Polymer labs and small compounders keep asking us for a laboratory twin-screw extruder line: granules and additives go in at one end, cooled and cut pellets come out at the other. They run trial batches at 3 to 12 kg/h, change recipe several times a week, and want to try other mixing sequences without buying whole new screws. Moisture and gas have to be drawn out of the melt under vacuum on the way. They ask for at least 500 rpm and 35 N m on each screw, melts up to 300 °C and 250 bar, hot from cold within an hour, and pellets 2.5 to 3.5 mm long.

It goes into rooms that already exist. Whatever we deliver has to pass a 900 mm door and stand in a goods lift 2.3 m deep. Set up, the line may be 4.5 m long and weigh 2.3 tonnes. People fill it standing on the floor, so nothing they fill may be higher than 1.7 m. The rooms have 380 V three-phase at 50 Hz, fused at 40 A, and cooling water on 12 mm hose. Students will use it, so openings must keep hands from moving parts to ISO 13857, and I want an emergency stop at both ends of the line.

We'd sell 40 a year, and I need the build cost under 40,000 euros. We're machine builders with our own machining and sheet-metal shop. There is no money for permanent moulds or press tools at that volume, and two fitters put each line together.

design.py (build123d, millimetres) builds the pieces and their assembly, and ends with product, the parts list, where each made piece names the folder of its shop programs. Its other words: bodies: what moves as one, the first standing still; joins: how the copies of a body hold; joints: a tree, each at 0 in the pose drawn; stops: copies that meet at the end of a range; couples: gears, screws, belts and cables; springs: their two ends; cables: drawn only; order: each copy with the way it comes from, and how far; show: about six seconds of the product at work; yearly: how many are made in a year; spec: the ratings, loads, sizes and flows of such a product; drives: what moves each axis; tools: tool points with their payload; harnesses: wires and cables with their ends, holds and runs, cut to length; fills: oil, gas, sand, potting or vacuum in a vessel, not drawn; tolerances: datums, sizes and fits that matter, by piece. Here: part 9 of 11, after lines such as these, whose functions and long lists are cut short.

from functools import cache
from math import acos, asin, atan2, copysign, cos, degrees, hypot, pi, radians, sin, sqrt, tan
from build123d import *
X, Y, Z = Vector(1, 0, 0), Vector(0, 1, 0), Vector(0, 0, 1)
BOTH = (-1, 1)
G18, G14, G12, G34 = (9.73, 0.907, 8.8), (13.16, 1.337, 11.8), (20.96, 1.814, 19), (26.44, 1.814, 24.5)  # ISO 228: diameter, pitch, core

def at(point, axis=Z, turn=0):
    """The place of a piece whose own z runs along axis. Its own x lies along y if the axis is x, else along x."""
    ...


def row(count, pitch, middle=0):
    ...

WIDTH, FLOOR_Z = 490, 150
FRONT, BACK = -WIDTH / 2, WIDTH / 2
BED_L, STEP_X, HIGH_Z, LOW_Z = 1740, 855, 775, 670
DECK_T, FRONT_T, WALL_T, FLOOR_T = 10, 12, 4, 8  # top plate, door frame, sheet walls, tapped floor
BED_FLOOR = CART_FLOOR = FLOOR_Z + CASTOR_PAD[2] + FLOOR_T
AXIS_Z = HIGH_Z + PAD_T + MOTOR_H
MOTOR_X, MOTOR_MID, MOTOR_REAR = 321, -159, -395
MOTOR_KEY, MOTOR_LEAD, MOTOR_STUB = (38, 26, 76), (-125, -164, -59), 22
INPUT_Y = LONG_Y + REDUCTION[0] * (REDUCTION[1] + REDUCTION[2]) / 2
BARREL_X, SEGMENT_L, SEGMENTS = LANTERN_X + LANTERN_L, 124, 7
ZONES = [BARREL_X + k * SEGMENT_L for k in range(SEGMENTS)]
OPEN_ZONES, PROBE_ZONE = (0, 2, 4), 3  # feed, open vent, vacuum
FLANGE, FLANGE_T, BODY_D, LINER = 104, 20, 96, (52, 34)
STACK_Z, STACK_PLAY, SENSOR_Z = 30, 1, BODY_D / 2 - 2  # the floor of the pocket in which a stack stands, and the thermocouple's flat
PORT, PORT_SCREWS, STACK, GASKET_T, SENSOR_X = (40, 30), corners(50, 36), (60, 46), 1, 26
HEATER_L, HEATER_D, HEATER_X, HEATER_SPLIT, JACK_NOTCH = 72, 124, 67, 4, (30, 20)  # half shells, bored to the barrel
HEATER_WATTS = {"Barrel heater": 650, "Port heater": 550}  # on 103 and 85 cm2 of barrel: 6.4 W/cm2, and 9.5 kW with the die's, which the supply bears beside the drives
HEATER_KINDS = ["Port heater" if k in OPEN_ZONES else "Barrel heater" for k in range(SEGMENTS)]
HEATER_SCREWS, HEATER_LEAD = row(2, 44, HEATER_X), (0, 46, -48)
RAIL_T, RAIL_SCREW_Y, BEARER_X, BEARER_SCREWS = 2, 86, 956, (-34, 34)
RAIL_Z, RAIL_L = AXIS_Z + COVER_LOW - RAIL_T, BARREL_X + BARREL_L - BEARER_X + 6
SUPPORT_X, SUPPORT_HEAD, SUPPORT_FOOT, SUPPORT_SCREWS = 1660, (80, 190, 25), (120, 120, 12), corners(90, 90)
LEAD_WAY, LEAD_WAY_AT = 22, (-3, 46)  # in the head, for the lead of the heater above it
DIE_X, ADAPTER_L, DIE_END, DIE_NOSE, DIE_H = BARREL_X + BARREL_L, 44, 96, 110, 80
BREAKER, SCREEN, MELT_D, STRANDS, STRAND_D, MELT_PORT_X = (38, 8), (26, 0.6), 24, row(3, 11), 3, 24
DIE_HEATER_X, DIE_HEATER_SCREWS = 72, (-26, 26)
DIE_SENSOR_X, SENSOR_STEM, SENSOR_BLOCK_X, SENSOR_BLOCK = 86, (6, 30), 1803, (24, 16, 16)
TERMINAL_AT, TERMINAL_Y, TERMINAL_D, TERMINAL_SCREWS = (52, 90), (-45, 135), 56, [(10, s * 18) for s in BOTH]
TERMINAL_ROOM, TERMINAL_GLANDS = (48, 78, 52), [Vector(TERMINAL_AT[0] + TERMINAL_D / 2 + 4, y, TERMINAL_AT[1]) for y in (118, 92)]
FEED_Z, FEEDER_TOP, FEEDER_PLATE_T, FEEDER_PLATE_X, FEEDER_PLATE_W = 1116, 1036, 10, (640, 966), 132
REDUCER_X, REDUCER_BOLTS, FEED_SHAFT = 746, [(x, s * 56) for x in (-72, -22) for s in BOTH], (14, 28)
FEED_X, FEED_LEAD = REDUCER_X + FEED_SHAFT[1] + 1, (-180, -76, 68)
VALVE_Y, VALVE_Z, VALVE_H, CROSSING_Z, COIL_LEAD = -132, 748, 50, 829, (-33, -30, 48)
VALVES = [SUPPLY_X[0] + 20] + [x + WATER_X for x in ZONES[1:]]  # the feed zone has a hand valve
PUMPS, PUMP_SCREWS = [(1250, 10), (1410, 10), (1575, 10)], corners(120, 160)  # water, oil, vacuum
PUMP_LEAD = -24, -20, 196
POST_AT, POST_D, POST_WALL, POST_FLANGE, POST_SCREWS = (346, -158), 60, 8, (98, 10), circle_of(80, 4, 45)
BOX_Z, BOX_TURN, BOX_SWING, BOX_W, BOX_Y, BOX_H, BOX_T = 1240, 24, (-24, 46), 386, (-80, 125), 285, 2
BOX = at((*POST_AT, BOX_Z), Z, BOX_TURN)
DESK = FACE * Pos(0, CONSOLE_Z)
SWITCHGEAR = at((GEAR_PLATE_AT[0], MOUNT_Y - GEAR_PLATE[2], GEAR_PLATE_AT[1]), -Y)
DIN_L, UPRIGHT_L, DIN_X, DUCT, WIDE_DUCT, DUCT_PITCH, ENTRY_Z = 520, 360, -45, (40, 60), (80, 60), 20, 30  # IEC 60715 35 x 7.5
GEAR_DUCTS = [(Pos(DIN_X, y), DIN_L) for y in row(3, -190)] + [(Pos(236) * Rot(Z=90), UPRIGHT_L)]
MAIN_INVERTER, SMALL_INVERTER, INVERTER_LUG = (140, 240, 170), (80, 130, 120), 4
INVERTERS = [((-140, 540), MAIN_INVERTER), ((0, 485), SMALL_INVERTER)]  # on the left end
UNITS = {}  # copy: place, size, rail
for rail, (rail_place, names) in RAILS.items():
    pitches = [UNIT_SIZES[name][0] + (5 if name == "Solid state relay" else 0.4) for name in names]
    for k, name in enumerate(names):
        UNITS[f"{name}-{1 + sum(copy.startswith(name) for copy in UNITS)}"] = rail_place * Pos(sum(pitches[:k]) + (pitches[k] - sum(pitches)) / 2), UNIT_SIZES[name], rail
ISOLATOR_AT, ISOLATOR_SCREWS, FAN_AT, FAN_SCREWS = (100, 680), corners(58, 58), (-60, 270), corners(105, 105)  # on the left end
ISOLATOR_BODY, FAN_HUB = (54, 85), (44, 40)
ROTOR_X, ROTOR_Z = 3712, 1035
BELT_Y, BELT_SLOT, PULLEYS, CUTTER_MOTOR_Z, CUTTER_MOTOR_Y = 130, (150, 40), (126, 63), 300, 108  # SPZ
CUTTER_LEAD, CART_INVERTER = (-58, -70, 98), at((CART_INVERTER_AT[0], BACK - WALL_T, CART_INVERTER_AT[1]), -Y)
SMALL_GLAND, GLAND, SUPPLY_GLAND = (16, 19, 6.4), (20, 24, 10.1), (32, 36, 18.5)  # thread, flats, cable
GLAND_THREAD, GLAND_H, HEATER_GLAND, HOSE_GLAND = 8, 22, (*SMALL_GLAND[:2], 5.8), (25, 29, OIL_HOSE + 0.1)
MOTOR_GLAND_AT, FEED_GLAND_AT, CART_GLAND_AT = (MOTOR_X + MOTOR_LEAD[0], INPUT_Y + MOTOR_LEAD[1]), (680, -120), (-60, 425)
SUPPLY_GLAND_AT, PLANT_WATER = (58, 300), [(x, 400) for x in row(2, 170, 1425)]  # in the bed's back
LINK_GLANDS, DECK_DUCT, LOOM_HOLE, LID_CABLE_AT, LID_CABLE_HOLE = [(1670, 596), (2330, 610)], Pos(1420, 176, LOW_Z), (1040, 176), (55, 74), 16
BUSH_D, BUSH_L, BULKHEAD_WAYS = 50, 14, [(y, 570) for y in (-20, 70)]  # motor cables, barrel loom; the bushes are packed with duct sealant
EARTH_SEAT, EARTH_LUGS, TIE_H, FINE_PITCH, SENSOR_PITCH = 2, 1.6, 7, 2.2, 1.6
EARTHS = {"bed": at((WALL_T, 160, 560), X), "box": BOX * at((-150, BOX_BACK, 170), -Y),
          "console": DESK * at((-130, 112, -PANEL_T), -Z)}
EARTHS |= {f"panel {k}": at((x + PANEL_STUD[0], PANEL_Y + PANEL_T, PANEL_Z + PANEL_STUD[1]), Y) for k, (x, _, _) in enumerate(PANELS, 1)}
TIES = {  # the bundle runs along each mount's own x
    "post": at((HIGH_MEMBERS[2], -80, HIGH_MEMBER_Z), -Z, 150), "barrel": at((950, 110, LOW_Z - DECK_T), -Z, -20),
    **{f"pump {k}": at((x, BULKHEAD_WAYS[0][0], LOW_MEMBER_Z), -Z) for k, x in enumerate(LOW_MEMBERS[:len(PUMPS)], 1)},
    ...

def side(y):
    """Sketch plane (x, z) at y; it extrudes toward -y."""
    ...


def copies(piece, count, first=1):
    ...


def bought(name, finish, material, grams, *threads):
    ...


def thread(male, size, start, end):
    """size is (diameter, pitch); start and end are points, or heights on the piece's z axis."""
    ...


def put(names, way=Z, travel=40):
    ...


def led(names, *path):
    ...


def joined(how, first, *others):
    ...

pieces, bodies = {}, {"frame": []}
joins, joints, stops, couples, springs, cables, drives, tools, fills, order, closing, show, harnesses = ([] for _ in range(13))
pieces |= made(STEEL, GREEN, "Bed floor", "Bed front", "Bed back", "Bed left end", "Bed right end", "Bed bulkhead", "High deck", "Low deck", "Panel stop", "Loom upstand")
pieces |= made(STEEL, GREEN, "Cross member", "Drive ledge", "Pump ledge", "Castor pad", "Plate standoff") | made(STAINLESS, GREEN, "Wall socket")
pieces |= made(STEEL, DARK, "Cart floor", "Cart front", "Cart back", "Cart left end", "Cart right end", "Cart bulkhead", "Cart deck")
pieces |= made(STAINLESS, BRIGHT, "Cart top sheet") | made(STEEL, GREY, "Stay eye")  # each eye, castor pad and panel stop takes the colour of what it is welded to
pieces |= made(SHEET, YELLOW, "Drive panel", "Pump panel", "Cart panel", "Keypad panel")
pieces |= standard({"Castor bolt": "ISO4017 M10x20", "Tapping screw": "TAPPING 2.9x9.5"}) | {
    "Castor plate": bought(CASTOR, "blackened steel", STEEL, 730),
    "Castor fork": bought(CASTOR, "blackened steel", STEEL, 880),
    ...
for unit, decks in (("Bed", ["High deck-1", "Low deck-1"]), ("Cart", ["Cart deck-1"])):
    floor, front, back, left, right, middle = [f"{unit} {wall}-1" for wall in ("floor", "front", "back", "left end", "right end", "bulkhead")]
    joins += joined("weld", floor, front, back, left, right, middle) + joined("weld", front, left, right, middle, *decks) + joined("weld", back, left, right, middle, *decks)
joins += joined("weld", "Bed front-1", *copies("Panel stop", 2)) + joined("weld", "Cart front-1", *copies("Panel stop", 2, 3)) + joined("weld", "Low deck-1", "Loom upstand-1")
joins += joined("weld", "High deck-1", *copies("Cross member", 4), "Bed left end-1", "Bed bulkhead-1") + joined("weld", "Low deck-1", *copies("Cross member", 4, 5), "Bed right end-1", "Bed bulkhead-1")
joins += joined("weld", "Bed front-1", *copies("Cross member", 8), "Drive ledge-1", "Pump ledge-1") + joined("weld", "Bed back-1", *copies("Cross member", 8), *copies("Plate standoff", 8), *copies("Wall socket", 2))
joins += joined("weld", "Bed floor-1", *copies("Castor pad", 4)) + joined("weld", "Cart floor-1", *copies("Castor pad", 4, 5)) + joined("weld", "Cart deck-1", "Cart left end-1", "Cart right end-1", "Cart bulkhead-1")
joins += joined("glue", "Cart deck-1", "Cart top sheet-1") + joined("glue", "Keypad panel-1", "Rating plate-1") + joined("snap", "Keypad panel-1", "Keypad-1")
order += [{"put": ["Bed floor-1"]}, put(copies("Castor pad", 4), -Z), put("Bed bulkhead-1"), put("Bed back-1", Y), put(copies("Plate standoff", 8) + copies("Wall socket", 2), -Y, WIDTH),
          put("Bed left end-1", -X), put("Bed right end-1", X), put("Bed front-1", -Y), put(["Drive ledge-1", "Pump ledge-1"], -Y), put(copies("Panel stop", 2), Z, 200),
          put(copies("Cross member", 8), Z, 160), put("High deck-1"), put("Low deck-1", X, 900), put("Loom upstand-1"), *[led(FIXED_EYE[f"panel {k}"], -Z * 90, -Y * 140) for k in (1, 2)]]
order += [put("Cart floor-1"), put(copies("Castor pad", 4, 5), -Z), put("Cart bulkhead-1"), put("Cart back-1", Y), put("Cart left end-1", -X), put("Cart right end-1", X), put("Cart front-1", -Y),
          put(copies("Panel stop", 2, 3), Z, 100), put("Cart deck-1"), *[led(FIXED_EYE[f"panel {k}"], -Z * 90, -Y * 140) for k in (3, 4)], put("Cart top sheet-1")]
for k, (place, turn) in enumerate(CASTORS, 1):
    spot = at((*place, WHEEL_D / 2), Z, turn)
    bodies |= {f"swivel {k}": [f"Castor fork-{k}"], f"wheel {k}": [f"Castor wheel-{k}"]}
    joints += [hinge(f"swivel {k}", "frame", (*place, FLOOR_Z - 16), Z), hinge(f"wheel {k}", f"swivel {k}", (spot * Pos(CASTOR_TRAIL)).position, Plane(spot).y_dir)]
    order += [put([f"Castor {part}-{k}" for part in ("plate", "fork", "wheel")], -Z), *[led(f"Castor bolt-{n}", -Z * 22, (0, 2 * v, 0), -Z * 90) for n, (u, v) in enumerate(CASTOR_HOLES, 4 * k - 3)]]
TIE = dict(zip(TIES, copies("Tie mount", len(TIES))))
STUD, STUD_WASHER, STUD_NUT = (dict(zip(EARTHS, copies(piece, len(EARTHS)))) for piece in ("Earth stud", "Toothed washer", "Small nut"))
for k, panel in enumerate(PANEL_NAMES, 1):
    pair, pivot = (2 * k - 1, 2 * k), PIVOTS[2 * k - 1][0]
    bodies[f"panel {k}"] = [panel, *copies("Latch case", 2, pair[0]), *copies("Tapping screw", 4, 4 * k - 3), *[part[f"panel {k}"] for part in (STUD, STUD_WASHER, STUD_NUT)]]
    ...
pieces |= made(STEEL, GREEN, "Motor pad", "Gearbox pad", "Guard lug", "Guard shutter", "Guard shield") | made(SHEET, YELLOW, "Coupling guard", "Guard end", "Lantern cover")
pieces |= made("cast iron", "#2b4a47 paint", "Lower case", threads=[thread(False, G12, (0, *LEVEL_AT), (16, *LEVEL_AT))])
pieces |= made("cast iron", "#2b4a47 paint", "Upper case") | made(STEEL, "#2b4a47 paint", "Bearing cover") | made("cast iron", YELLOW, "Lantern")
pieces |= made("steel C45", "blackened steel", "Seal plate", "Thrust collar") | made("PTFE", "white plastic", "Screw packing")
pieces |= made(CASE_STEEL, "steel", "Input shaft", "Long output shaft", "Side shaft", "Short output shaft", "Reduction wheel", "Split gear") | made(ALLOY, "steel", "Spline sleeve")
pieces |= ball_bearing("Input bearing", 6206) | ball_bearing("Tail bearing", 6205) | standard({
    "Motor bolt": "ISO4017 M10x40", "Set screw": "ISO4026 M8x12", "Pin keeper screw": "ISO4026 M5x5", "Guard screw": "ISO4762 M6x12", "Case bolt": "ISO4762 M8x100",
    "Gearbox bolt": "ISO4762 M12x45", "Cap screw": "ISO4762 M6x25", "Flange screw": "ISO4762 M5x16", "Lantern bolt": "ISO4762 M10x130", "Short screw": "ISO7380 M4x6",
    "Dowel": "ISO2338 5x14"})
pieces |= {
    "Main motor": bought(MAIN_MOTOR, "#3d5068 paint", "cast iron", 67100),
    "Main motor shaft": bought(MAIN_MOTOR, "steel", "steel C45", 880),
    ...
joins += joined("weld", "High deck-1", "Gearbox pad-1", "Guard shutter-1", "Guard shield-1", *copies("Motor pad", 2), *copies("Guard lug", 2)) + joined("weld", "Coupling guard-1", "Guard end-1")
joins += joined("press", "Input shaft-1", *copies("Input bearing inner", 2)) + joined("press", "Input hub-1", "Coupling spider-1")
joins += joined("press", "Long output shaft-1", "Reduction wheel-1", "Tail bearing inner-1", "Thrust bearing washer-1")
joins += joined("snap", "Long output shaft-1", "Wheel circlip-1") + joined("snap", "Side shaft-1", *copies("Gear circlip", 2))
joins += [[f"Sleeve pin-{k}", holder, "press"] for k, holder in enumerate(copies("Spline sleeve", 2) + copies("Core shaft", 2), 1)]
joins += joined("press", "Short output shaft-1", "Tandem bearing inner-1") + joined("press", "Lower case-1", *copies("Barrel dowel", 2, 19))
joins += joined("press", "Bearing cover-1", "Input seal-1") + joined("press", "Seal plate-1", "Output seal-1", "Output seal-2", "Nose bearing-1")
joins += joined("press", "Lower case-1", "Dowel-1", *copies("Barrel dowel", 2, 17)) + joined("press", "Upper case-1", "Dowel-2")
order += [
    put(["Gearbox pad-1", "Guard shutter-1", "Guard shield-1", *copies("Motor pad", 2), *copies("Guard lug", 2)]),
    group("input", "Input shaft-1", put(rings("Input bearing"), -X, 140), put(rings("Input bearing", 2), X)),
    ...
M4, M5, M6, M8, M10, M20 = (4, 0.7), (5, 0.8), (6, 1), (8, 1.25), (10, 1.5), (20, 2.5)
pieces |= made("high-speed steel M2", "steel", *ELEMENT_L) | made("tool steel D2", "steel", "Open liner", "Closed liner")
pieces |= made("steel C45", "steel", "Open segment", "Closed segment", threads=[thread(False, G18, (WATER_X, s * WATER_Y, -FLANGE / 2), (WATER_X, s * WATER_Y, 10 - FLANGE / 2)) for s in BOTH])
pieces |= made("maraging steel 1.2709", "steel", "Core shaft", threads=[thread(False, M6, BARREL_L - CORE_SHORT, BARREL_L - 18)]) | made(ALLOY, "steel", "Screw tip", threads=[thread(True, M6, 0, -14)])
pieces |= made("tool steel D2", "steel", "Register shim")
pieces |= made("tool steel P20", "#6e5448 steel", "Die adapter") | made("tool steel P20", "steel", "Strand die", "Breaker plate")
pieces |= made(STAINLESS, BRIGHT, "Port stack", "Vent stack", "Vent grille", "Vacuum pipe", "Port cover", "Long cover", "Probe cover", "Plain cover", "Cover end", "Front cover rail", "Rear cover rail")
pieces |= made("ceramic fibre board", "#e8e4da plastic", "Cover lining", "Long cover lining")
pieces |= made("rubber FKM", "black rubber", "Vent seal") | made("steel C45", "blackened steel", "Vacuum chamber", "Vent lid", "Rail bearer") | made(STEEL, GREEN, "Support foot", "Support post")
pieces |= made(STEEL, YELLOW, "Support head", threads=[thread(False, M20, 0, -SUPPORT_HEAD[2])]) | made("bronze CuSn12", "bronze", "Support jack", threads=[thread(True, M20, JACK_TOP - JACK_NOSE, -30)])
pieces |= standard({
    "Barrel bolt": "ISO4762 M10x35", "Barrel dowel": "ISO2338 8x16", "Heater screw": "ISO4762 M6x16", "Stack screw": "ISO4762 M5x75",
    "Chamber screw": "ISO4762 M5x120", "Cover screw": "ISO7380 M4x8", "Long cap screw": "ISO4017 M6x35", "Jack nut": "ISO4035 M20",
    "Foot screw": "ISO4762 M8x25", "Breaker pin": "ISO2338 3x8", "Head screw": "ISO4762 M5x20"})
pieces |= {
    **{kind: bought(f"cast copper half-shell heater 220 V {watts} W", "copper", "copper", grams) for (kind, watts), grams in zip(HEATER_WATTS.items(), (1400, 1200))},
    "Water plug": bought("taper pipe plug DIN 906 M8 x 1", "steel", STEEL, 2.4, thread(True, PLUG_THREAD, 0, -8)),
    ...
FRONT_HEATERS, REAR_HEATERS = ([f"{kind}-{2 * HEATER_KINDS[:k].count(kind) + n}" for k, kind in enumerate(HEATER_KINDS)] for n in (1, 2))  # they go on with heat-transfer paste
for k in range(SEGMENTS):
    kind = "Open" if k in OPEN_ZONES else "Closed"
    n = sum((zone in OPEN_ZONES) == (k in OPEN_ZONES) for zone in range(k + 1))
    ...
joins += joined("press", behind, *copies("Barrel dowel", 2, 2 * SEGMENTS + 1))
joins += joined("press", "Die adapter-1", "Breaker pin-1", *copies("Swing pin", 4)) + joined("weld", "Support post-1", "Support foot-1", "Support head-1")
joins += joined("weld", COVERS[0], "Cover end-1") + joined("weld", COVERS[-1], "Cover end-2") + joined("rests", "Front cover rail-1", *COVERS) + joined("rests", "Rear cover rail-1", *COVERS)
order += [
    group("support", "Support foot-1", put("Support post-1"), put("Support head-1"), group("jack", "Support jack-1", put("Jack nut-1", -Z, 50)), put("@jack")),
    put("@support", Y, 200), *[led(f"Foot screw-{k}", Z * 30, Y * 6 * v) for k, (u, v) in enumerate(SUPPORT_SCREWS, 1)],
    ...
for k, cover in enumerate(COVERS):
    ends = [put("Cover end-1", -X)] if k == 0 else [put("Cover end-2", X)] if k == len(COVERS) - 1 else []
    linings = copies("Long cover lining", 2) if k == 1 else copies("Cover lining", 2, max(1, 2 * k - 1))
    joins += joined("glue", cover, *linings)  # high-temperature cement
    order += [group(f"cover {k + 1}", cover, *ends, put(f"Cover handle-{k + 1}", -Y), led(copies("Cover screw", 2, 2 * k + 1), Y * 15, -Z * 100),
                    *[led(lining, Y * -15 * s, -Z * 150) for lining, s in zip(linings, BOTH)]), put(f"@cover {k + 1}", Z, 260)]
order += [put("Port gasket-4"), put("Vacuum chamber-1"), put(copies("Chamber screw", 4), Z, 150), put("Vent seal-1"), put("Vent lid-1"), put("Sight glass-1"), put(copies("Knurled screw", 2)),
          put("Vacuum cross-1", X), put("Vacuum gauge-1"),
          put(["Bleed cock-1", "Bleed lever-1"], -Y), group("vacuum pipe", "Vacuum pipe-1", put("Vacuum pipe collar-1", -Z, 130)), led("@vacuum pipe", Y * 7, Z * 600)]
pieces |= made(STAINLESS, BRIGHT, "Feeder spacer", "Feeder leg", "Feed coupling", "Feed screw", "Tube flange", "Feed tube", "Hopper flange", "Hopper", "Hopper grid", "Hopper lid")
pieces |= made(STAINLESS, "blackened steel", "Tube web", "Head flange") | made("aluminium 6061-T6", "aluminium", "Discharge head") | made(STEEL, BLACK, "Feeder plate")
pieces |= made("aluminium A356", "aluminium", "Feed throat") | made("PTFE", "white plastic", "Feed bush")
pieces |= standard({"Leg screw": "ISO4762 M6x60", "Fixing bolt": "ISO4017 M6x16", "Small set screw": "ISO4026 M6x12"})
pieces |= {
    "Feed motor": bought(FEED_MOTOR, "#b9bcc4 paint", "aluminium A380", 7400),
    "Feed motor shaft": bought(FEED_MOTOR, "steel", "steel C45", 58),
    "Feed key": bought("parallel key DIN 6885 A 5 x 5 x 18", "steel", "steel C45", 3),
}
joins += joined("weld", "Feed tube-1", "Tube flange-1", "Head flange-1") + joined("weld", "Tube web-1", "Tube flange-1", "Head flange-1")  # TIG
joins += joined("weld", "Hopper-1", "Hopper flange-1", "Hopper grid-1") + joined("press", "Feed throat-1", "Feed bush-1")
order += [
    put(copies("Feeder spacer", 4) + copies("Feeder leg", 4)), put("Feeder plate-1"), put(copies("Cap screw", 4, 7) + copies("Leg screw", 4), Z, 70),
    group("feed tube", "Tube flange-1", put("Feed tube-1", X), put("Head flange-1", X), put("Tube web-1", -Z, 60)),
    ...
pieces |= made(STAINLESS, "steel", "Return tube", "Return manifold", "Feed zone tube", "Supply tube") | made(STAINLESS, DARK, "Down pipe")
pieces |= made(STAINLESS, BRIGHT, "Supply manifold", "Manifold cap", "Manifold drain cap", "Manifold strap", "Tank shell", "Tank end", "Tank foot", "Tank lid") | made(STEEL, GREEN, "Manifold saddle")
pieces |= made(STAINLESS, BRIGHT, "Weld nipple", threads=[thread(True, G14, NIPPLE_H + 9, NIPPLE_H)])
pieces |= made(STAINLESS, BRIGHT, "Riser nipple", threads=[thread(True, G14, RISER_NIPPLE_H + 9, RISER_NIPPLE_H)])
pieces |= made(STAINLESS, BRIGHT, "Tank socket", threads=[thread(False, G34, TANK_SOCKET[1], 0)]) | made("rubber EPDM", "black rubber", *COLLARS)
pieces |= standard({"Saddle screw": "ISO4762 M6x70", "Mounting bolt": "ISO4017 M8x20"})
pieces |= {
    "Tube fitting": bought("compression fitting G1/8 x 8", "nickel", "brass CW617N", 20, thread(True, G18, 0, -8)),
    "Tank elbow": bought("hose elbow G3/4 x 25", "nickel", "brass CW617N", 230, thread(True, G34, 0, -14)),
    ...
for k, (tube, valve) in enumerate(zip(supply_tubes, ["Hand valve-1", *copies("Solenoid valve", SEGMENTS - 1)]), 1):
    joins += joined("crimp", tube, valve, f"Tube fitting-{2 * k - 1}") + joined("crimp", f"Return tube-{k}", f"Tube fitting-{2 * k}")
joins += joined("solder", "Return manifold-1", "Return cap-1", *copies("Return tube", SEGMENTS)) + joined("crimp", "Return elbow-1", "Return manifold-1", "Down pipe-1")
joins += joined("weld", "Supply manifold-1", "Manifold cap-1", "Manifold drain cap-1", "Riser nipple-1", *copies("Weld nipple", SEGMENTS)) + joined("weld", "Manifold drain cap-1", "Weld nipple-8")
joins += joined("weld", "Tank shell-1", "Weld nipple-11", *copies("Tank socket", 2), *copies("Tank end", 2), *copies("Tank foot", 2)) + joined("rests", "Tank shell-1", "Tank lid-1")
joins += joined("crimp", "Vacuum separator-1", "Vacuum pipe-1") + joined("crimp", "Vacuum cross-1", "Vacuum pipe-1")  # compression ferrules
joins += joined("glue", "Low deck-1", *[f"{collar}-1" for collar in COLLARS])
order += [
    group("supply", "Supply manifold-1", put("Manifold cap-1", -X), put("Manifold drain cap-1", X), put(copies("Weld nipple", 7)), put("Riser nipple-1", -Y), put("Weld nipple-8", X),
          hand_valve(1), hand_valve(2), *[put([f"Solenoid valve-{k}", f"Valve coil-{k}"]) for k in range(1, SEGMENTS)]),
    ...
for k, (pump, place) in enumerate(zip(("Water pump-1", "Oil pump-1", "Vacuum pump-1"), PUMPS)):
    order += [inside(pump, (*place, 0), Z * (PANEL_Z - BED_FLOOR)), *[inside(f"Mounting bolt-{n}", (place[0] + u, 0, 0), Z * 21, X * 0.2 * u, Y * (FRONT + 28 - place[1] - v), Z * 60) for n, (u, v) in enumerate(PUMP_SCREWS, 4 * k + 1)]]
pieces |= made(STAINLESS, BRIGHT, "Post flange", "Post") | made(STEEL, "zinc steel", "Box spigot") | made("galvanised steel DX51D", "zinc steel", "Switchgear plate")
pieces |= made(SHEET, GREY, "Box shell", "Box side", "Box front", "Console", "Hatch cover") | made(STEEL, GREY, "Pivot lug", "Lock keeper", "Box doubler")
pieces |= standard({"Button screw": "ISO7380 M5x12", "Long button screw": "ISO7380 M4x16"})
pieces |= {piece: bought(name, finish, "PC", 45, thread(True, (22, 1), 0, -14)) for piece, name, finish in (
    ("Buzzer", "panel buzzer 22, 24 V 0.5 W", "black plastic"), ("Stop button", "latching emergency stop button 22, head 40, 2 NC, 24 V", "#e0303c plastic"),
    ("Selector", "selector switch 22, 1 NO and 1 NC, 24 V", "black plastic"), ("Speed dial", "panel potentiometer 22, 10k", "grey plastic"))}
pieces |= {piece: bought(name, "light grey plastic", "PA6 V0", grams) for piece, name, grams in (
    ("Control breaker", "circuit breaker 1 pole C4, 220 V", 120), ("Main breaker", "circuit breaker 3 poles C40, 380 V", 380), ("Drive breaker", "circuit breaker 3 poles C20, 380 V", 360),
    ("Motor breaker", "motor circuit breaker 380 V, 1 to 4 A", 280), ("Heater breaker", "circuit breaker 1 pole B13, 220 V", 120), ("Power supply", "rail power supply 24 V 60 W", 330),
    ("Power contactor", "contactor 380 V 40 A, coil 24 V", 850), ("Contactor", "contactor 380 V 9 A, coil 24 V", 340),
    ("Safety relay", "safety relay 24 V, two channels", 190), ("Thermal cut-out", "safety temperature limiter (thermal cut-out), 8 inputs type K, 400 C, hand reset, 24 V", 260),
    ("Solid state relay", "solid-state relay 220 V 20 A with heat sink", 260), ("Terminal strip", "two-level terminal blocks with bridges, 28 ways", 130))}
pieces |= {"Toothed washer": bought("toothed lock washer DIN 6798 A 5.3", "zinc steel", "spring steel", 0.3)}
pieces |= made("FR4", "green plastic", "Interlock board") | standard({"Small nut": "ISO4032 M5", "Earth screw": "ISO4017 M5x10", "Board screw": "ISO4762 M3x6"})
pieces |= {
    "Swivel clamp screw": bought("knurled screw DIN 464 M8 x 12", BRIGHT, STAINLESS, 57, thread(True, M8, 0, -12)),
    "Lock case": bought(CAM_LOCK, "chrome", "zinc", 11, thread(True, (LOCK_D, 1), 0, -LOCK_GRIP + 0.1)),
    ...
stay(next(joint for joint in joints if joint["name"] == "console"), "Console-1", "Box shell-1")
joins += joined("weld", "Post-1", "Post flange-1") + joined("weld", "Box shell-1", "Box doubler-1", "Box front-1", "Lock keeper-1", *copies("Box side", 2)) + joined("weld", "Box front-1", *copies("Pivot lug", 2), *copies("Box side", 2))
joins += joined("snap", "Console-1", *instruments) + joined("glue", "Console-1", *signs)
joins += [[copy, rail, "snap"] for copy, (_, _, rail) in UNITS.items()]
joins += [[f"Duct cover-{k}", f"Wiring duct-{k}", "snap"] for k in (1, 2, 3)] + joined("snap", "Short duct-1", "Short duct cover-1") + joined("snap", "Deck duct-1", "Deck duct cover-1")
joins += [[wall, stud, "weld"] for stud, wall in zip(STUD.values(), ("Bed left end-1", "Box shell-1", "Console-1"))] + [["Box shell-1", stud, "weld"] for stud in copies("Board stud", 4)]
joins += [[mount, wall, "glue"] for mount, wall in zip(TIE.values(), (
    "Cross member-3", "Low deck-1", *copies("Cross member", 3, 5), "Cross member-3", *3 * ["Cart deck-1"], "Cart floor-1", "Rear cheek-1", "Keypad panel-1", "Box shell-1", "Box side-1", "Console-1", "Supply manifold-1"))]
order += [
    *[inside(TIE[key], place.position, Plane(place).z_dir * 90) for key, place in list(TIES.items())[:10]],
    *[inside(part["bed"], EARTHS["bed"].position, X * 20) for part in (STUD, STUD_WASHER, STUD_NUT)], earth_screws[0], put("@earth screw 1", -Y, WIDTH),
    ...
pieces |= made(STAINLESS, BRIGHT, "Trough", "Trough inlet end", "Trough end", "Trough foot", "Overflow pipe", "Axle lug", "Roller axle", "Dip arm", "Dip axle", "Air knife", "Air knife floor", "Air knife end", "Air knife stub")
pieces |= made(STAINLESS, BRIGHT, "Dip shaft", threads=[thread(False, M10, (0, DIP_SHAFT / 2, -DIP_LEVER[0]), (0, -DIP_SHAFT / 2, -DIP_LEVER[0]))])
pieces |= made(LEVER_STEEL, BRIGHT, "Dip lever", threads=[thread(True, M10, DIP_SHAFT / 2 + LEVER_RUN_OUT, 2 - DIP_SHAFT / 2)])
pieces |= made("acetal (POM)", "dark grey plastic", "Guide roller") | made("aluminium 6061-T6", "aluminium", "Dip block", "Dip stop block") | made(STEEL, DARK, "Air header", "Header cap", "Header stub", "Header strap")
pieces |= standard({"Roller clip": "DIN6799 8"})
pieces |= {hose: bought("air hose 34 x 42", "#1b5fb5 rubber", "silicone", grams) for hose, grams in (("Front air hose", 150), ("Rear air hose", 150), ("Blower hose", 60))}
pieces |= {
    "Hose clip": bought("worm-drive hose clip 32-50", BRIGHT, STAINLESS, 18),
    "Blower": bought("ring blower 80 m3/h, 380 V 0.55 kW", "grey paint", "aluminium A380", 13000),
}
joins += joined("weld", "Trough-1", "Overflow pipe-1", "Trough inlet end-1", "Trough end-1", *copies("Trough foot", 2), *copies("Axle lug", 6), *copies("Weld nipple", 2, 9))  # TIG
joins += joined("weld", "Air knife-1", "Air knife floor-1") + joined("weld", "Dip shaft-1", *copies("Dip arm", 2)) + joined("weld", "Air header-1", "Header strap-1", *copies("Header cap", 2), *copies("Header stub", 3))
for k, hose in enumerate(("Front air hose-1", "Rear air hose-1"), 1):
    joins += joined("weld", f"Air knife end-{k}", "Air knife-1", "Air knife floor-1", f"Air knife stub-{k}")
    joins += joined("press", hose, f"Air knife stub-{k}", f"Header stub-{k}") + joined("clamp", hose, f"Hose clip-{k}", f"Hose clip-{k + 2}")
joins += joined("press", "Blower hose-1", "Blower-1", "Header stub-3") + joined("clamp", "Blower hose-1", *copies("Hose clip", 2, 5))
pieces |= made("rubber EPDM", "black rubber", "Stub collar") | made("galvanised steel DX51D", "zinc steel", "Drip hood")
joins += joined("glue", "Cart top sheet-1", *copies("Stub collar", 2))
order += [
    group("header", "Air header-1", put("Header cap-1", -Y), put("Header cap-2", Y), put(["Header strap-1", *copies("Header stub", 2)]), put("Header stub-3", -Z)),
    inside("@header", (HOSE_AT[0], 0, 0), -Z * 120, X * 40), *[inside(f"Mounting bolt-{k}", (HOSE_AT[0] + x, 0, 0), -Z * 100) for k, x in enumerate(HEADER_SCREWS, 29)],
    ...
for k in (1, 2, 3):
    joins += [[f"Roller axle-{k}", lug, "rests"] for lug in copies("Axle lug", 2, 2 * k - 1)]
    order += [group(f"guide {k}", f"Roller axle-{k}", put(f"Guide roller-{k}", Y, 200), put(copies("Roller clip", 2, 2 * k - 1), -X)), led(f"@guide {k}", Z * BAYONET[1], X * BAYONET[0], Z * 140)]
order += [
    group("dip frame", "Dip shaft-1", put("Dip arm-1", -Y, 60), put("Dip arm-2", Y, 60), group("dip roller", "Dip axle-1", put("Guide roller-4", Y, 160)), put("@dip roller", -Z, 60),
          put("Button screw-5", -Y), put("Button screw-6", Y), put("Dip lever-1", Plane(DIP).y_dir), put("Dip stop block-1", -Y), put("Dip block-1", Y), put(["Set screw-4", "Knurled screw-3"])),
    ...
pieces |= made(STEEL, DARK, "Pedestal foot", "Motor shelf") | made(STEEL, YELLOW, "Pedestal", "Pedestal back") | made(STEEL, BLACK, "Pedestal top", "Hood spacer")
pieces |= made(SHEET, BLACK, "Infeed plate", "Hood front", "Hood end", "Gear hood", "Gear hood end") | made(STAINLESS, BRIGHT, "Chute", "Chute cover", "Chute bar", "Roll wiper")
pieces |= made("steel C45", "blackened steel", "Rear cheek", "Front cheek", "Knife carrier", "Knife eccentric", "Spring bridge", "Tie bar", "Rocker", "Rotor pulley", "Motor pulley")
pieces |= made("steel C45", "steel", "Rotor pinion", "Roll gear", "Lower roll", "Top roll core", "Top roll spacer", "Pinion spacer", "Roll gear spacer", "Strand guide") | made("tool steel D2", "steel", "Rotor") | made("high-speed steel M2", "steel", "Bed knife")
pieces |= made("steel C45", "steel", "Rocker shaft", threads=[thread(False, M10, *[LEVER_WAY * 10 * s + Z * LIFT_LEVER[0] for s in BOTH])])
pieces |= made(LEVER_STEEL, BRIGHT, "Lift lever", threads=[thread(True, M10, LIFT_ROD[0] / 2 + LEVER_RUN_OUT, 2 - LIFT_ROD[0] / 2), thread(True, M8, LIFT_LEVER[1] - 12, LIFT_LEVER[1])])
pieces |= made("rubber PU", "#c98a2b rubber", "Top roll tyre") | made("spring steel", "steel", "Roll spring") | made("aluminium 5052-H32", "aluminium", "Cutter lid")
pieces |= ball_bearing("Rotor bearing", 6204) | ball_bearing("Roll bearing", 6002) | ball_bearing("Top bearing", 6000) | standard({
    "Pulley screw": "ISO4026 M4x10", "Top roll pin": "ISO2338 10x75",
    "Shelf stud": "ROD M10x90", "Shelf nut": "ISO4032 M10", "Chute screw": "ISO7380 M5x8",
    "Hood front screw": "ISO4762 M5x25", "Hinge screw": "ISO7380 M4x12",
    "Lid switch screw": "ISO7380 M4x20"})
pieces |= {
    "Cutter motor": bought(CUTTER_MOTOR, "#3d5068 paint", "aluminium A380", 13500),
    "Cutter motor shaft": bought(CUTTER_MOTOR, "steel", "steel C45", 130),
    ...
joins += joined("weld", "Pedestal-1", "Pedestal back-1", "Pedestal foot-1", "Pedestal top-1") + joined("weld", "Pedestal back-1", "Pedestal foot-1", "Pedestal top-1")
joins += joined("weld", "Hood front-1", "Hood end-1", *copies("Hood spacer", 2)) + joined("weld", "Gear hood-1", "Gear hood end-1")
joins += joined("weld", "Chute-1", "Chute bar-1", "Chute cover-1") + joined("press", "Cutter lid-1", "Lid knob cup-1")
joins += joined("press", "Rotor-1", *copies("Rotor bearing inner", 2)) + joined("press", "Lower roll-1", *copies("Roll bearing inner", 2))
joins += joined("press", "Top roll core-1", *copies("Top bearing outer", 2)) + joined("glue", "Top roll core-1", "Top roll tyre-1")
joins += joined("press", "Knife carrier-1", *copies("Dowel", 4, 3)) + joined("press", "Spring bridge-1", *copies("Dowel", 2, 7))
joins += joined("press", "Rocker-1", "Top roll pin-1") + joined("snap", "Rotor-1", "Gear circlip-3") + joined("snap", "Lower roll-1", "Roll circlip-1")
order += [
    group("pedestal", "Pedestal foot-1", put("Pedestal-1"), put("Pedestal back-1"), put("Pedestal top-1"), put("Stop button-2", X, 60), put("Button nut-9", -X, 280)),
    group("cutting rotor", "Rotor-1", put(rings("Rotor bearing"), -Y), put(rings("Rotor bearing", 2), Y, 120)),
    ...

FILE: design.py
# Electrics. Supplies:
#   380 V three-phase with neutral and earth, 40 A, from the plant through the supply gland to the isolator and main breaker; the drives are locked out while the barrel heats up
#   380 V 20 A for all motors, through the drive breaker and main contactor; 4 A of it goes through a motor breaker and the link cable to the cart
#   220 V, phase to neutral, through the heater contactor and eight breakers: four zones of 5.9 A, three of 5.0 A, and the die of 4.5 A
#   220 V 2 A through the control breaker, for instruments, valves, fan and the 24 V unit
#   24 V 2.5 A from the rail supply, for the safety relays, thermal cut-out, contactor coils, interlock board, selectors and buzzer
# Loads, their drives or inputs, and their cables:
#   main motor: main inverter, 4 x 2.5 screened; feed motor and cutter motor: a small inverter each, 4 x 0.75
#   water, oil and vacuum pumps: motor breaker, contactor and selector, 4 x 0.75; blower: motor breaker and contactor, which runs with the cutter's inverter
#   barrel and die heaters: one controller and solid-state relay a zone, 3 x 1.5 silicone; solenoid valves: the controllers' cooling outputs, 3 x 0.5
#   twin thermocouples: one element to its controller, the other to the thermal cut-out, which drops the heater contactor; type K cable, 4 x 0.25
#   pressure transducer (4 to 20 mA) and melt thermocouple: the two inputs of the panel meter, with a trip relay
#   speeds of screws and feeder: a speed setter each, 0 to 10 V to its inverter; the first also shows the main motor's load
#   stop buttons at console and pelletizer: both channels of the first safety relay, which drops the main and heater contactors, and picks up again only with all five selectors off
#   lid switch: both channels of the cart's safety relay, which stops only the pelletizer: it takes the inverter's torque off and drops the cutter's contactor
#   cutter brake: fed behind that contactor, 2 x 0.75, so that its springs set it when the lid opens, a stop button is hit or the supply fails
#   filter fan: control breaker
#   interlock board: lets the screws start with the oil pump on, the inverter ready, all zones hot and no overpressure, and the feeder only while they turn
pieces |= {piece: bought(f"cable gland M{d} x 1.5", finish, "PA6", grams, thread(True, (d, 1.5), 0, -GLAND_THREAD)) for piece, (d, _, _), finish, grams in (
    ("Gland", GLAND, "dark grey plastic", 9), ("Small gland", SMALL_GLAND, "black plastic", 6), ("Hose gland", HOSE_GLAND, "dark grey plastic", 12), ("Supply gland", SUPPLY_GLAND, "black plastic", 19))}
pieces |= {"Blanking plug": bought("blanking plug M20 x 1.5", "dark grey plastic", "PA6", 7, thread(True, (GLAND[0], 1.5), 0, -GLAND_THREAD)),
           "Cable bush": bought("push-in cable grommet 50 x 14", "black rubber", "rubber EPDM", 15),
           "Water nipple": bought("hose union G1/4 x 12", "nickel", "brass CW617N", 38, thread(True, G14, 0, -10)),
           "Sensor block": bought("ceramic terminal block for type K, 4 ways", "grey plastic", "ceramic", 15, thread(False, M4, 0, -8))}
joins += joined("press", "Bed bulkhead-1", *copies("Cable bush", 2)) + joined("press", "Low deck-1", "Cable bush-3")
order += [led("Cable bush-3", Z * 30, Y * 130), *[led(f"Cable bush-{k}", X * 130, -Z * 25, -Y * WIDTH) for k in (2, 1)]]
order += [led(["Gland-1", "Small gland-1"], Z * 10, -Y * 150), led("Blanking plug-1", -X * 20, -Y * 300), put(copies("Hose gland", 2)), put(["Supply gland-1", *copies("Gland", 2, 2), *copies("Water nipple", 2)], Y), put(copies("Water nipple", 2, 3), -Y, WIDTH),
          put(TIE["manifold"], Z - Y, 90), put("Sensor block-1", -Y), put("Cover screw-43")]


class Loom:
    """A harness. The pins of an end are numbered in the order in which their nets are laid."""

    def __init__(self, name, after="Cover screw-43"):
        self.ends, self.holds, self.runs, self.wires, self.cables, self.pins, self.trunks = {}, {}, [], [], [], {}, {}
        harnesses.append({"name": name, "after": after, "ends": self.ends, "holds": self.holds, "runs": self.runs, "wires": self.wires, "cables": self.cables})

    def end(self, key, copy, by, place, out, frame=Pos(), **more):
        place, out, row = (frame * Pos(Vector(place))).position, way_in(frame, out), way_in(frame, Y if out.X else X)
        self.ends[key] = {**({"on": copy} if copy else {}), "by": by, "at": list(place), "out": list(out), "row": list(row), **more}
        return key

    def earth(self, stud, out):
        return self.end("earth " + stud, STUD[stud], "ring M5", (0, 0, EARTH_SEAT), out, EARTHS[stud], row=list(Plane(EARTHS[stud]).z_dir))

    def front(self, key, copy, x=0, side=-1):
        """Spring terminals that open toward the front of a unit on a rail."""
        frame, (_, high, deep), _ = UNITS[copy]
        return self.end(key, copy, "ferrule", (x, side * (high / 2 - 10), 0.7 * deep), Z, frame, pitch=SENSOR_PITCH if key == "sensors" else FINE_PITCH)

    def fork(self, key, place, along, frame=Pos()):
        self.holds[key] = {"at": list((frame * Pos(Vector(place))).position), "along": list(way_in(frame, along))}
        return key

    def tie(self, key, d):
        self.holds[self.fork(key, (0, 0, TIE_H + d / 2), X, TIES[key])]["tie"] = TIE[key]
        return key

    def trunk(self, name, frame, places, duct=None):
        """A straight bundle along the frame's x, with a breakout at each place."""
        keys = [self.fork(f"{name} {k}", (x, 0, 0), X, frame) for k, x in enumerate(places, 1)]
        self.trunks[keys[0]] = Plane(frame), dict(zip(keys, places)), duct
        for a, b, start, end in zip(keys, keys[1:], places, places[1:]):
            self.run(a, end - start, b, **({"in": duct} if duct else {"dressed": True}))
        return keys

    def drop(self, key, trunk):
        """Wires go straight out to a trunk, through the nearest slot of its duct, and along it to the nearest breakout that leaves them room to bend."""
        plane, places, duct = self.trunks[trunk[0]]
        x, y, _ = plane.to_local_coords(Vector(self.ends[key]["at"]))
        x = DUCT_PITCH * round(x / DUCT_PITCH) if duct else x
        breakout = min(trunk, key=lambda fork: (abs(places[fork] - x) < DUCT_PITCH * (2 if duct else 1), abs(places[fork] - x)))
        slot = [list(plane.from_local_coords(spot)) for spot in ((x, copysign(DUCT[0] / 2, y), 0), (x + copysign(DUCT_PITCH / 2, places[breakout] - x), 0, 0)) if duct]
        self.run(key, *slot, breakout, dressed=True)

    def run(self, *via, **style):
        self.runs.append({"via": [list(stop.position) if isinstance(stop, Location) else stop for stop in via], **style})

    def pin(self, key, net):
        pins = self.pins.setdefault(key, [])
        pins += [net] * (net not in pins)
        return str(pins.index(net) + 1)

    def wire(self, net, kind, amps, *keys):
        self.wires += [[net, f"{a}.{self.pin(a, net)}", f"{b}.{self.pin(b, net)}", kind, amps] for a, b in zip(keys, keys[1:])]

    def phases(self, net, size, amps, *keys):
        for phase, colour, _ in three_phase(net, amps)[:3]:
            self.wire(phase, f"{size} mm2 flex {colour}", amps, *keys)

    def singles(self, kind, first, second, cores):
        for net, colour, amps in cores:
            self.wire(net, f"{kind} {colour}", amps, first, second)

    def cable(self, kind, first, second, cores=()):
        """Each core has a terminal of its own at the first end."""
        pins = self.pins.setdefault(first, [])
        cores = [[net, str(len(pins) + k), self.pin(second, net), colour, amps] for k, (net, colour, amps) in enumerate(cores, 1)]
        pins += [core[0] for core in cores]
        self.cables.append({"kind": kind[0], "d": kind[1], "from": first, "to": second, **({"cores": cores} if cores else {})})


def way_in(frame, way):
    return (frame * Pos(Vector(way))).position - frame.position


def three_phase(net, amps):
    return [(f"{net} L{k}", colour, amps) for k, colour in enumerate(("brown", "black", "grey"), 1)] + [("PE", "green-yellow", 0)]


def gland(copy, mouth, out):
    return {"by": copy, "at": list(Vector(mouth) + out * (GLAND_H - 4)), "along": list(-out)}


def deck_gland(copy, place, z=HIGH_Z):
    return gland(copy, (*place, z), Z)


def inverter_end(loom, copy, terminals):
    """Supply, control and motor terminals stand side by side under an inverter."""
    frame, (width, high, deep) = DRIVES[copy]
    return loom.end(f"{copy[:-2]} {terminals}", copy, "ferrule", (width * {"motor": -0.3, "control": 0, "supply": 0.3}[terminals], -high / 2, deep - 30), -Y, frame)


def sensor_pair(net):
    return [(net + pole, colour, 0.02) for pole, colour in (("+", "green"), ("-", "white"))]


def single_phase(net, amps):
    return [(net, "brown", amps), ("N", "blue", amps), ("PE", "green-yellow", 0)]


def heater_strip(zone):
    return f"heaters {(zone + 3) // 4}"

def duct_exit(fork, x, slots):
    """The way out of the covered deck duct toward x: so many slots on from a breakout, through its front wall."""
    middle, y, z = DECK_DUCT.position + Z * ENTRY_Z
    slot = fork["at"][0] + copysign(slots * DUCT_PITCH, x - fork["at"][0])
    slot = max(middle - DIN_L / 2 - DUCT_PITCH, min(middle + DIN_L / 2 + DUCT_PITCH, slot))
    return [[slot, y - WIDE_DUCT[0] / 2 + out, z + 5] for out in (8, -8)]


DRIVES = {"Main inverter-1": (at((WALL_T, *INVERTERS[0][0]), X), MAIN_INVERTER), "Small inverter-1": (at((WALL_T, *INVERTERS[1][0]), X), SMALL_INVERTER),
          "Small inverter-2": (CART_INVERTER, SMALL_INVERTER)}
STRIP = dict(zip(("motors", "heaters 1", "heaters 2", "mains", "sensors", "control", "cart"), copies("Terminal strip", 7)))
MAIN_CABLE, SMALL_CABLE = ("4x2.5 screened cable", GLAND[2]), ("4x0.75 cable", SMALL_GLAND[2])
HEATER_CABLE, VALVE_CABLE, SENSOR_CABLE, TWIN_CABLE = ("3x1.5 silicone cable", 7.1), ("3x0.5 cable", 5.1), ("2x0.25 PTFE cable", 2.8), ("4x0.25 PTFE cable", 3.4)
LIVE, NEUTRAL, EARTH, PLUS, MINUS, SIGNAL = "0.5 mm2 red", "0.5 mm2 blue", "1.5 mm2 flex green-yellow", "0.5 mm2 orange", "0.5 mm2 grey", "0.25 mm2 violet"
CORE_COLOURS = "brown", "blue", "white", "grey", "red", "black", "violet", "orange", "yellow", "green"
HEATS, COOLED, PUMP_NAMES = {k: round(2 * HEATER_WATTS[kind] / 220, 1) for k, kind in enumerate(HEATER_KINDS, 1)} | {SEGMENTS + 1: 4.5}, range(2, SEGMENTS + 1), ("Water pump", "Oil pump", "Vacuum pump")
STOP_NETS, CART_STOP_NETS, LID_NETS = ([f"{net} {channel}" for channel in "AB" for net in nets] for nets in (("Stop", "Link"), ("Link", "Safe"), ("Lid", "Shut")))
BOARD_TERMINALS = {"J1": ["+24V", "0V", "READY", "SCREWS_RUN", "SCREWS_TURN", "FEED_RUN"], "J2": ["+24V_DESK", "0V", "READY", "PERMIT", "SCREWS_ON", "FEED_ON", "ALARM"]}

# Supply cable
supply = Loom("Supply")
supply.holds["gland"] = gland("Supply gland-1", (SUPPLY_GLAND_AT[0], BACK, SUPPLY_GLAND_AT[1]), Y)
supply.run(supply.end("plant", None, "open", (SUPPLY_GLAND_AT[0], BACK + 48, SUPPLY_GLAND_AT[1]), -Y), 30, "gland", 440,
           supply.end("isolator", "Isolator-1", "ferrule", (SUPPLY_GLAND_AT[0], ISOLATOR_AT[0], ISOLATOR_AT[1] - ISOLATOR_BODY[0] / 2), -Z))
supply.cable(("5x10 cable", SUPPLY_GLAND[2]), "plant", "isolator", [*three_phase("Plant", 35), ("N", "blue", 9)])  # neutral and earth pass on unswitched terminals at its sides

# Switchgear plate: each unit is wired to the ducts above and below it
panel = Loom("Switchgear")
ducts = [panel.trunk(name, SWITCHGEAR * place * Pos(Z=ENTRY_Z), row(5, 90), f"Wiring duct-{k}") for k, (name, (place, _)) in enumerate(zip(("top", "middle", "bottom"), GEAR_DUCTS), 1)]
upright = panel.trunk("upright", SWITCHGEAR * GEAR_DUCTS[3][0] * Pos(Z=ENTRY_Z), (-100, 20, 100), "Short duct-1")
for duct, fork, (place, _) in zip(ducts, upright[::-1], GEAR_DUCTS):
    panel.run(duct[-1], SWITCHGEAR * Pos(GEAR_DUCTS[3][0].position.X, place.position.Y, ENTRY_Z), fork, dressed=True)
for copy, (frame, (_, high, deep), rail) in UNITS.items():
    if rail.startswith("DIN"):
        for word, s, duct in zip(("top", "bottom"), (1, -1), ducts[int(rail[-1]) - 1:]):
            if (copy, word) != ("Thermal cut-out-1", "bottom"):
                panel.drop(panel.end(f"{copy} {word}", copy, "ferrule", (0, s * high / 2, ENTRY_Z), Y * s, frame), duct)
for key in ("motors", "heaters 1", "heaters 2", "mains", "control"):
    frame, (_, high, deep), _ = UNITS[STRIP[key]]
    panel.drop(panel.end(key, STRIP[key], "ferrule", (0, high / 2, deep / 2 - 3), Y, frame, pitch=FINE_PITCH), upright)
duct_mouth = SWITCHGEAR * GEAR_DUCTS[0][0] * Pos(-DIN_L / 2 - 20, 0, ENTRY_Z)
panel.run(panel.end("isolator", "Isolator-1", "ferrule", (SUPPLY_GLAND_AT[0], ISOLATOR_AT[0] + ISOLATOR_BODY[0] / 2, ISOLATOR_AT[1]), Y), duct_mouth, ducts[0][0], dressed=True)
panel.run(panel.earth("bed", Y), duct_mouth, ducts[0][0], dressed=True)
wall = panel.trunk("wall", at((140, 0, 340), Z, -90), (-70, 30))
panel.run(ducts[2][0], SWITCHGEAR * GEAR_DUCTS[2][0] * Pos(15 - DIN_L / 2, 0, ENTRY_Z), SWITCHGEAR * GEAR_DUCTS[2][0] * Pos(15 - DIN_L / 2, 0, 80), wall[0], dressed=True)
for copy in ("Main inverter-1", "Small inverter-1"):
    panel.drop(inverter_end(panel, copy, "supply"), wall)
panel.drop(panel.end("fan", "Filter fan-1", "lead", (FAN_HUB[1], *FAN_AT), X), wall)
panel.phases("Mains", 10, 35, "isolator", "Main breaker-1 top")
panel.phases("Fused", 10, 17, "Main breaker-1 bottom", "Power contactor-1 bottom")
for k, (net, colour, amps) in enumerate(three_phase("Heat", 17)):
    panel.wire(net, f"10 mm2 flex {colour}", amps, "Power contactor-1 top", *[f"Heater breaker-{zone} top" for zone in list(HEATS)[k::3]])
panel.phases("Fused", 6, 18, "Main breaker-1 bottom", "Drive breaker-1 top")
panel.phases("Drive", 6, 18, "Drive breaker-1 bottom", "Power contactor-2 top")
panel.phases("Run", 4, 12, "Power contactor-2 bottom", "Main inverter supply")
panel.phases("Run", 2.5, 0.7, "Main inverter supply", "Small inverter supply")
panel.phases("Run", 2.5, 6, "Power contactor-2 bottom", *[f"Motor breaker-{k} top" for k in (4, 3, 2, 1)])
panel.phases("Cart", 1.5, 3.4, "Motor breaker-4 bottom", "motors")
panel.wire("N", "10 mm2 flex blue", 9, "isolator", "heaters 2", "heaters 1")
panel.wire("PE", "10 mm2 flex green-yellow", 0, "earth bed", "isolator", "mains")
panel.wire("PE", "4 mm2 flex green-yellow", 0, "mains", "heaters 2", "heaters 1", "motors", "Main inverter supply", "Small inverter supply")
panel.wire("Fused L3", "4 mm2 flex grey", 2, "Drive breaker-1 top", "Control breaker-1 top")
panel.wire("L", LIVE, 1, "mains", "Control breaker-1 bottom", "Power supply-1 top", "fan")
panel.wire("N", NEUTRAL, 2, "heaters 2", "mains", "Power supply-1 top", "fan")
panel.wire("+24V", PLUS, 1, "motors", "control", "Power supply-1 bottom", "Safety relay-1 top", "Contactor-2 top", "Thermal cut-out-1 top")
panel.wire("0V", MINUS, 1, "Power supply-1 bottom", "Safety relay-1 bottom", "Power contactor-2 bottom", *[f"Contactor-{k} bottom" for k in (1, 2, 3)],
           *[f"Solid state relay-{k} bottom" for k in HEATS], "control", "Power contactor-1 bottom", "Thermal cut-out-1 top", "motors")
panel.wire("Drives on", SIGNAL, 0.3, "Safety relay-1 top", "Power contactor-2 top")
panel.wire("All off", SIGNAL, 0.05, "control", "Safety relay-1 bottom")
panel.wire("Heat allowed", SIGNAL, 0.3, "Safety relay-1 top", "Thermal cut-out-1 top")
panel.wire("Heat on", SIGNAL, 0.3, "Thermal cut-out-1 top", "Power contactor-1 bottom")
panel.wire("Oil runs", SIGNAL, 0.1, "Contactor-2 bottom", "control")
for k, pump in enumerate(PUMP_NAMES, 1):
    panel.phases(f"{pump} fused", 1.5, 1, f"Motor breaker-{k} bottom", f"Contactor-{k} top")
    panel.phases(pump, 1.5, 1, f"Contactor-{k} bottom", "motors")
    panel.wire(f"{pump} on", SIGNAL, 0.1, "control", f"Contactor-{k} top")
for k, amps in HEATS.items():
    panel.wire(f"Zone {k} fused", "1.5 mm2 silicone black", amps, f"Heater breaker-{k} bottom", f"Solid state relay-{k} top")
    panel.wire(f"Zone {k}", "1.5 mm2 silicone black", amps, f"Solid state relay-{k} bottom", heater_strip(k))
    panel.wire(f"Zone {k} on", SIGNAL, 0.02, "control", f"Solid state relay-{k} top")
for channel in "AB":
    for net, first, second in (("Stop", "Safety relay-1 top", "control"), ("Link", "control", "motors"), ("Safe", "motors", "Safety relay-1 bottom")):
        panel.wire(f"{net} {channel}", SIGNAL, 0.05, first, second)

# Drive motors
for name, drive, kind, amps, lead, out, via, deck in (
        ("Main motor", "Main inverter-1", MAIN_CABLE, 11.6, Vector(MOTOR_X, INPUT_Y, AXIS_Z) + MOTOR_LEAD, -Z, [65, "deck", 590, [300, -150, 420]], deck_gland("Gland-1", MOTOR_GLAND_AT)),
        ("Feed motor", "Small inverter-1", SMALL_CABLE, 0.7, Vector(REDUCER_X, 0, FEED_Z) + FEED_LEAD, -Y, [445, [610, -106, 1014], "deck", 245, "feed motor", 655, [240, -40, 400]], deck_gland("Small gland-1", FEED_GLAND_AT)),
        ("Cutter motor", "Small inverter-2", SMALL_CABLE, 2, Vector(ROTOR_X, CUTTER_MOTOR_Y, CUTTER_MOTOR_Z) + CUTTER_LEAD, -X, [245], None)):
    loom = Loom(name)
    loom.holds |= {"deck": deck} if deck else {}
    loom.run(loom.end("motor", f"{name}-1", "lead", lead, out), *[loom.tie(stop, kind[1]) if stop == "feed motor" else stop for stop in via], terminals := inverter_end(loom, drive, "motor"))
    loom.cable(kind, terminals, "motor", three_phase(name, amps))

# Pumps, and the link to the cart
services = Loom("Pumps and link")
services.holds |= {key: gland(copy, (x, BACK, z), Y) for key, copy, (x, z) in zip(("bed", "cart wall"), copies("Gland", 2, 2), LINK_GLANDS)}
services.run(services.front("motors", STRIP["motors"]), 720, [760, -20, 520], [STEP_X, *BULKHEAD_WAYS[0]], services.tie("pump 1", 18), 195, services.tie("pump 2", 16), 170, services.tie("pump 3", 14), cover="ties")
services.run("pump 3", 400, "bed", 775, [2000, 330, 600], "cart wall", 270, services.tie("link 1", 10), 310, services.tie("link 2", 10), 570, [3080, 100, 440], services.front("cart", STRIP["cart"], -16))
for k, (pump, place) in enumerate(zip(PUMP_NAMES, PUMPS), 1):
    services.run(f"pump {k}", 280, services.end(pump, f"{pump}-1", "lead", Vector(*place, BED_FLOOR) + PUMP_LEAD, Z))
    services.cable(SMALL_CABLE, "motors", pump, three_phase(pump, 1))
stop_cores, lid_cores = ([(net, colour, 0.05) for net, colour in zip(nets, ("white", "red", "violet", "orange"))] for nets in (CART_STOP_NETS, LID_NETS))
services.cable(("10x0.75 cable", GLAND[2]), "motors", "cart", three_phase("Cart", 3.4) + stop_cores + [("+24V", "yellow", 0.3), ("0V", "blue", 0.3)])

# Barrel and die: heaters, thermocouples and valves
barrel = Loom("Barrel")
barrel.fork("bulkhead", (STEP_X - WALL_T - 10, *BULKHEAD_WAYS[1]), X)
for key, length in (("heaters 1", 280), ("heaters 2", 230), ("mains", 185), ("sensors", 160)):
    barrel.run(barrel.front(key, STRIP[key]), length, "bulkhead", cover="ties")
barrel.run(barrel.front("limits", "Thermal cut-out-1"), 540, "sensors")
deck = barrel.trunk("deck", DECK_DUCT * Pos(Z=ENTRY_Z), row(SEGMENTS, 80), "Deck duct-1")
barrel.run("bulkhead", 150, barrel.tie("barrel", 34), 310, [*LOOM_HOLE, LOW_Z - DECK_T / 2], deck[0], cover="braid")
past_support = [135, [SUPPORT_X + LEAD_WAY_AT[0], LEAD_WAY_AT[1], RAIL_Z - SUPPORT_HEAD[2]]], [200, [SUPPORT_X - SUPPORT_HEAD[0] / 2 - 10, 0, RAIL_Z]]
for k, (x, fork, to_zone) in enumerate(zip(ZONES, deck, (225, 195, 175, 175, 170, 150, 195)), 1):
    passes_support = abs(x + HEATER_X - SUPPORT_X) < SUPPORT_HEAD[0]
    zone = barrel.fork(f"zone {k}", (x + HEATER_X - 35, 90, 765) if passes_support else (x + HEATER_X - 10, 95, 790), Z - Y)
    rear, front = (barrel.end(f"heater {n}", (FRONT_HEATERS + REAR_HEATERS)[n - 1], "screw", HEATER_LEAD, -Z, at((x + HEATER_X, 0, AXIS_Z), Z, turn), after="Cover screw-16") for n, turn in ((k + SEGMENTS, 0), (k, 180)))
    sensor = "Long thermocouple-1" if k == PROBE_ZONE + 1 else f"Zone thermocouple-{k - (k > PROBE_ZONE)}"
    barrel.run(fork, to_zone, *duct_exit(barrel.holds[fork], barrel.holds[zone]["at"][0], 2), zone, cover="white sleeve")
    for heater, way in zip((rear, front), past_support if passes_support else ([102], [175])):
        barrel.run(zone, *way, heater, cover="white sleeve")
    barrel.run(zone, 275 if passes_support else 250, [x + SENSOR_X, 62, AXIS_Z - 60], [x + SENSOR_X, 62, AXIS_Z + 30], barrel.end(f"probe {k}", sensor, "lead", (x + SENSOR_X, 4, AXIS_Z + SENSOR_Z + 16), Y), cover="grey braid")
    barrel.cable(HEATER_CABLE, heater_strip(k), rear, single_phase(f"Zone {k}", HEATS[k]))
    barrel.singles("1 mm2 PTFE", rear, front, single_phase(f"Zone {k}", HEATS[k] / 2))
    if k in COOLED:
        coil = Vector(VALVES[k - 1], VALVE_Y, VALVE_Z) + COIL_LEAD
        nearest = min(deck, key=lambda fork: abs(barrel.holds[fork]["at"][0] - coil.X))
        barrel.run(nearest, 425, *duct_exit(barrel.holds[nearest], coil.X, 3), [coil.X, -70, 770], barrel.end(f"valve {k}", f"Valve coil-{k - 1}", "lead", coil, Z), cover="blue sleeve")
        barrel.cable(VALVE_CABLE, "mains", f"valve {k}", single_phase(f"Valve {k}", 0.05))
barrel.end("probe 8", "Sensor block-1", "screw", (SENSOR_BLOCK_X, SENSOR_BLOCK[1] / 2 - RAIL_SCREW_Y, RAIL_Z - 10), Y)
barrel.end("die", "Heater terminal housing-1", "screw", (DIE_X + TERMINAL_AT[0], TERMINAL_Y[1], AXIS_Z + TERMINAL_AT[1]), Y)
barrel.end("pressure", "Pressure transducer-1", "lead", (DIE_X + MELT_PORT_X, FLANGE / 2 + 175, AXIS_Z), Y)
barrel.end("melt", "Melt thermocouple-1", "lead", (DIE_X + MELT_PORT_X, 0, AXIS_Z - FLANGE / 2 - 80), -Z)
barrel.run(deck[-1], 90, barrel.fork("head", (BED_L, DECK_DUCT.position.Y, LOW_Z + 50), X + Z), cover="grey braid")
for key, length in (("probe 8", 310), ("die", 395), ("pressure", 285), ("melt", 230)):
    barrel.run("head", length, key, cover="grey braid")
barrel.cable(HEATER_CABLE, heater_strip(8), "die", single_phase("Zone 8", HEATS[8]))
for k in HEATS:
    barrel.cable(TWIN_CABLE, "sensors", f"probe {k}", sensor_pair(f"Zone {k} K") + sensor_pair(f"Limit {k} K"))
barrel.cable(("16x0.14 screened cable", 7), "limits", "sensors", [core for k in HEATS for core in sensor_pair(f"Limit {k} K")])
barrel.cable(SENSOR_CABLE, "sensors", "melt", sensor_pair("Melt K"))
barrel.cable(SENSOR_CABLE, "sensors", "pressure", sensor_pair("Pressure"))
sensor = Loom("Die sensor")
sensor.run(sensor.end("probe", "Zone thermocouple-7", "lead", (DIE_X + DIE_SENSOR_X, -FLANGE / 2 - SENSOR_STEM[1], AXIS_Z), -Y), 365, [1935, -110, 820], sensor.tie("manifold", 4), 130,
           sensor.end("block", "Sensor block-1", "screw", (SENSOR_BLOCK_X, -RAIL_SCREW_Y, RAIL_Z - SENSOR_BLOCK[2]), -Z), cover="white sleeve")
sensor.singles("0.25 mm2 PTFE", "probe", "block", sensor_pair("Zone 8 K") + sensor_pair("Limit 8 K"))
for k, (s, length, mouth) in enumerate(zip(BOTH, (260, 210), TERMINAL_GLANDS), 1):
    loom, mouth = Loom(f"Die heater {k}"), mouth + (DIE_X, 0, AXIS_Z)
    loom.holds["gland"] = gland(f"Heater gland-{k}", mouth, X)
    loom.run(loom.end("heater", f"Die heater-{k}", "lead", (DIE_X + DIE_HEATER_X + 22, 36, AXIS_Z + s * (DIE_H / 2 + 6)), X), length, [DIE_X + 165, 110, AXIS_Z + s * 50], "gland", cover="grey braid")
    loom.run("gland", loom.end("housing", "Heater terminal housing-1", "screw", (DIE_X + TERMINAL_AT[0] - TERMINAL_ROOM[0] / 2, mouth.Y, mouth.Z), X), dressed=True, cover="grey braid")
    loom.singles("1 mm2 silicone", "housing", "heater", single_phase("Zone 8", HEATS[8] / 2))

# Console: two cables branch off to the inverters and four go up the post, one to the interlock board; the cores of the other three cross the hinge in a loop
console = Loom("Console")
console.fork("bed", (620, 0, 680), -X - Y)
for key, length in (("mains", 300), ("sensors", 265), ("control", 230)):
    console.run(console.front(key, STRIP[key], side=1), length, "bed", cover="ties")
box_way = TIES["box back"] * Pos(Z=TIE_H + 10)
console.ends["jackets"] = {"by": "strip", "at": list((box_way * Pos(110)).position), "along": list(way_in(box_way, X)), "body": "control box"}
console.run("bed", 140, console.tie("post", 20), 910, [*POST_AT, HIGH_Z - DECK_T], [*POST_AT, BOX_Z], BOX * Pos(30, 60, 80), console.tie("box back", 20), 65,
            console.fork("board", (65, 0, 0), X, box_way), 45, "jackets", cover="ties")
console.run("jackets", 100, console.tie("box side", 15), 245, BOX * Pos(-165, -25, 35), console.tie("console", 15), cover="spiral")
for ref, nets in BOARD_TERMINALS.items():
    console.ends[ref], console.pins[ref] = {"board": "Interlock board-1", "ref": ref, "out": list(-Z)}, list(nets)
    console.run("board", 100, ref)
console.run("board", 115, console.earth("box", -Y))
console.run("console", console.fork("desk", (-156, 116, -18), Y, DESK), dressed=True)
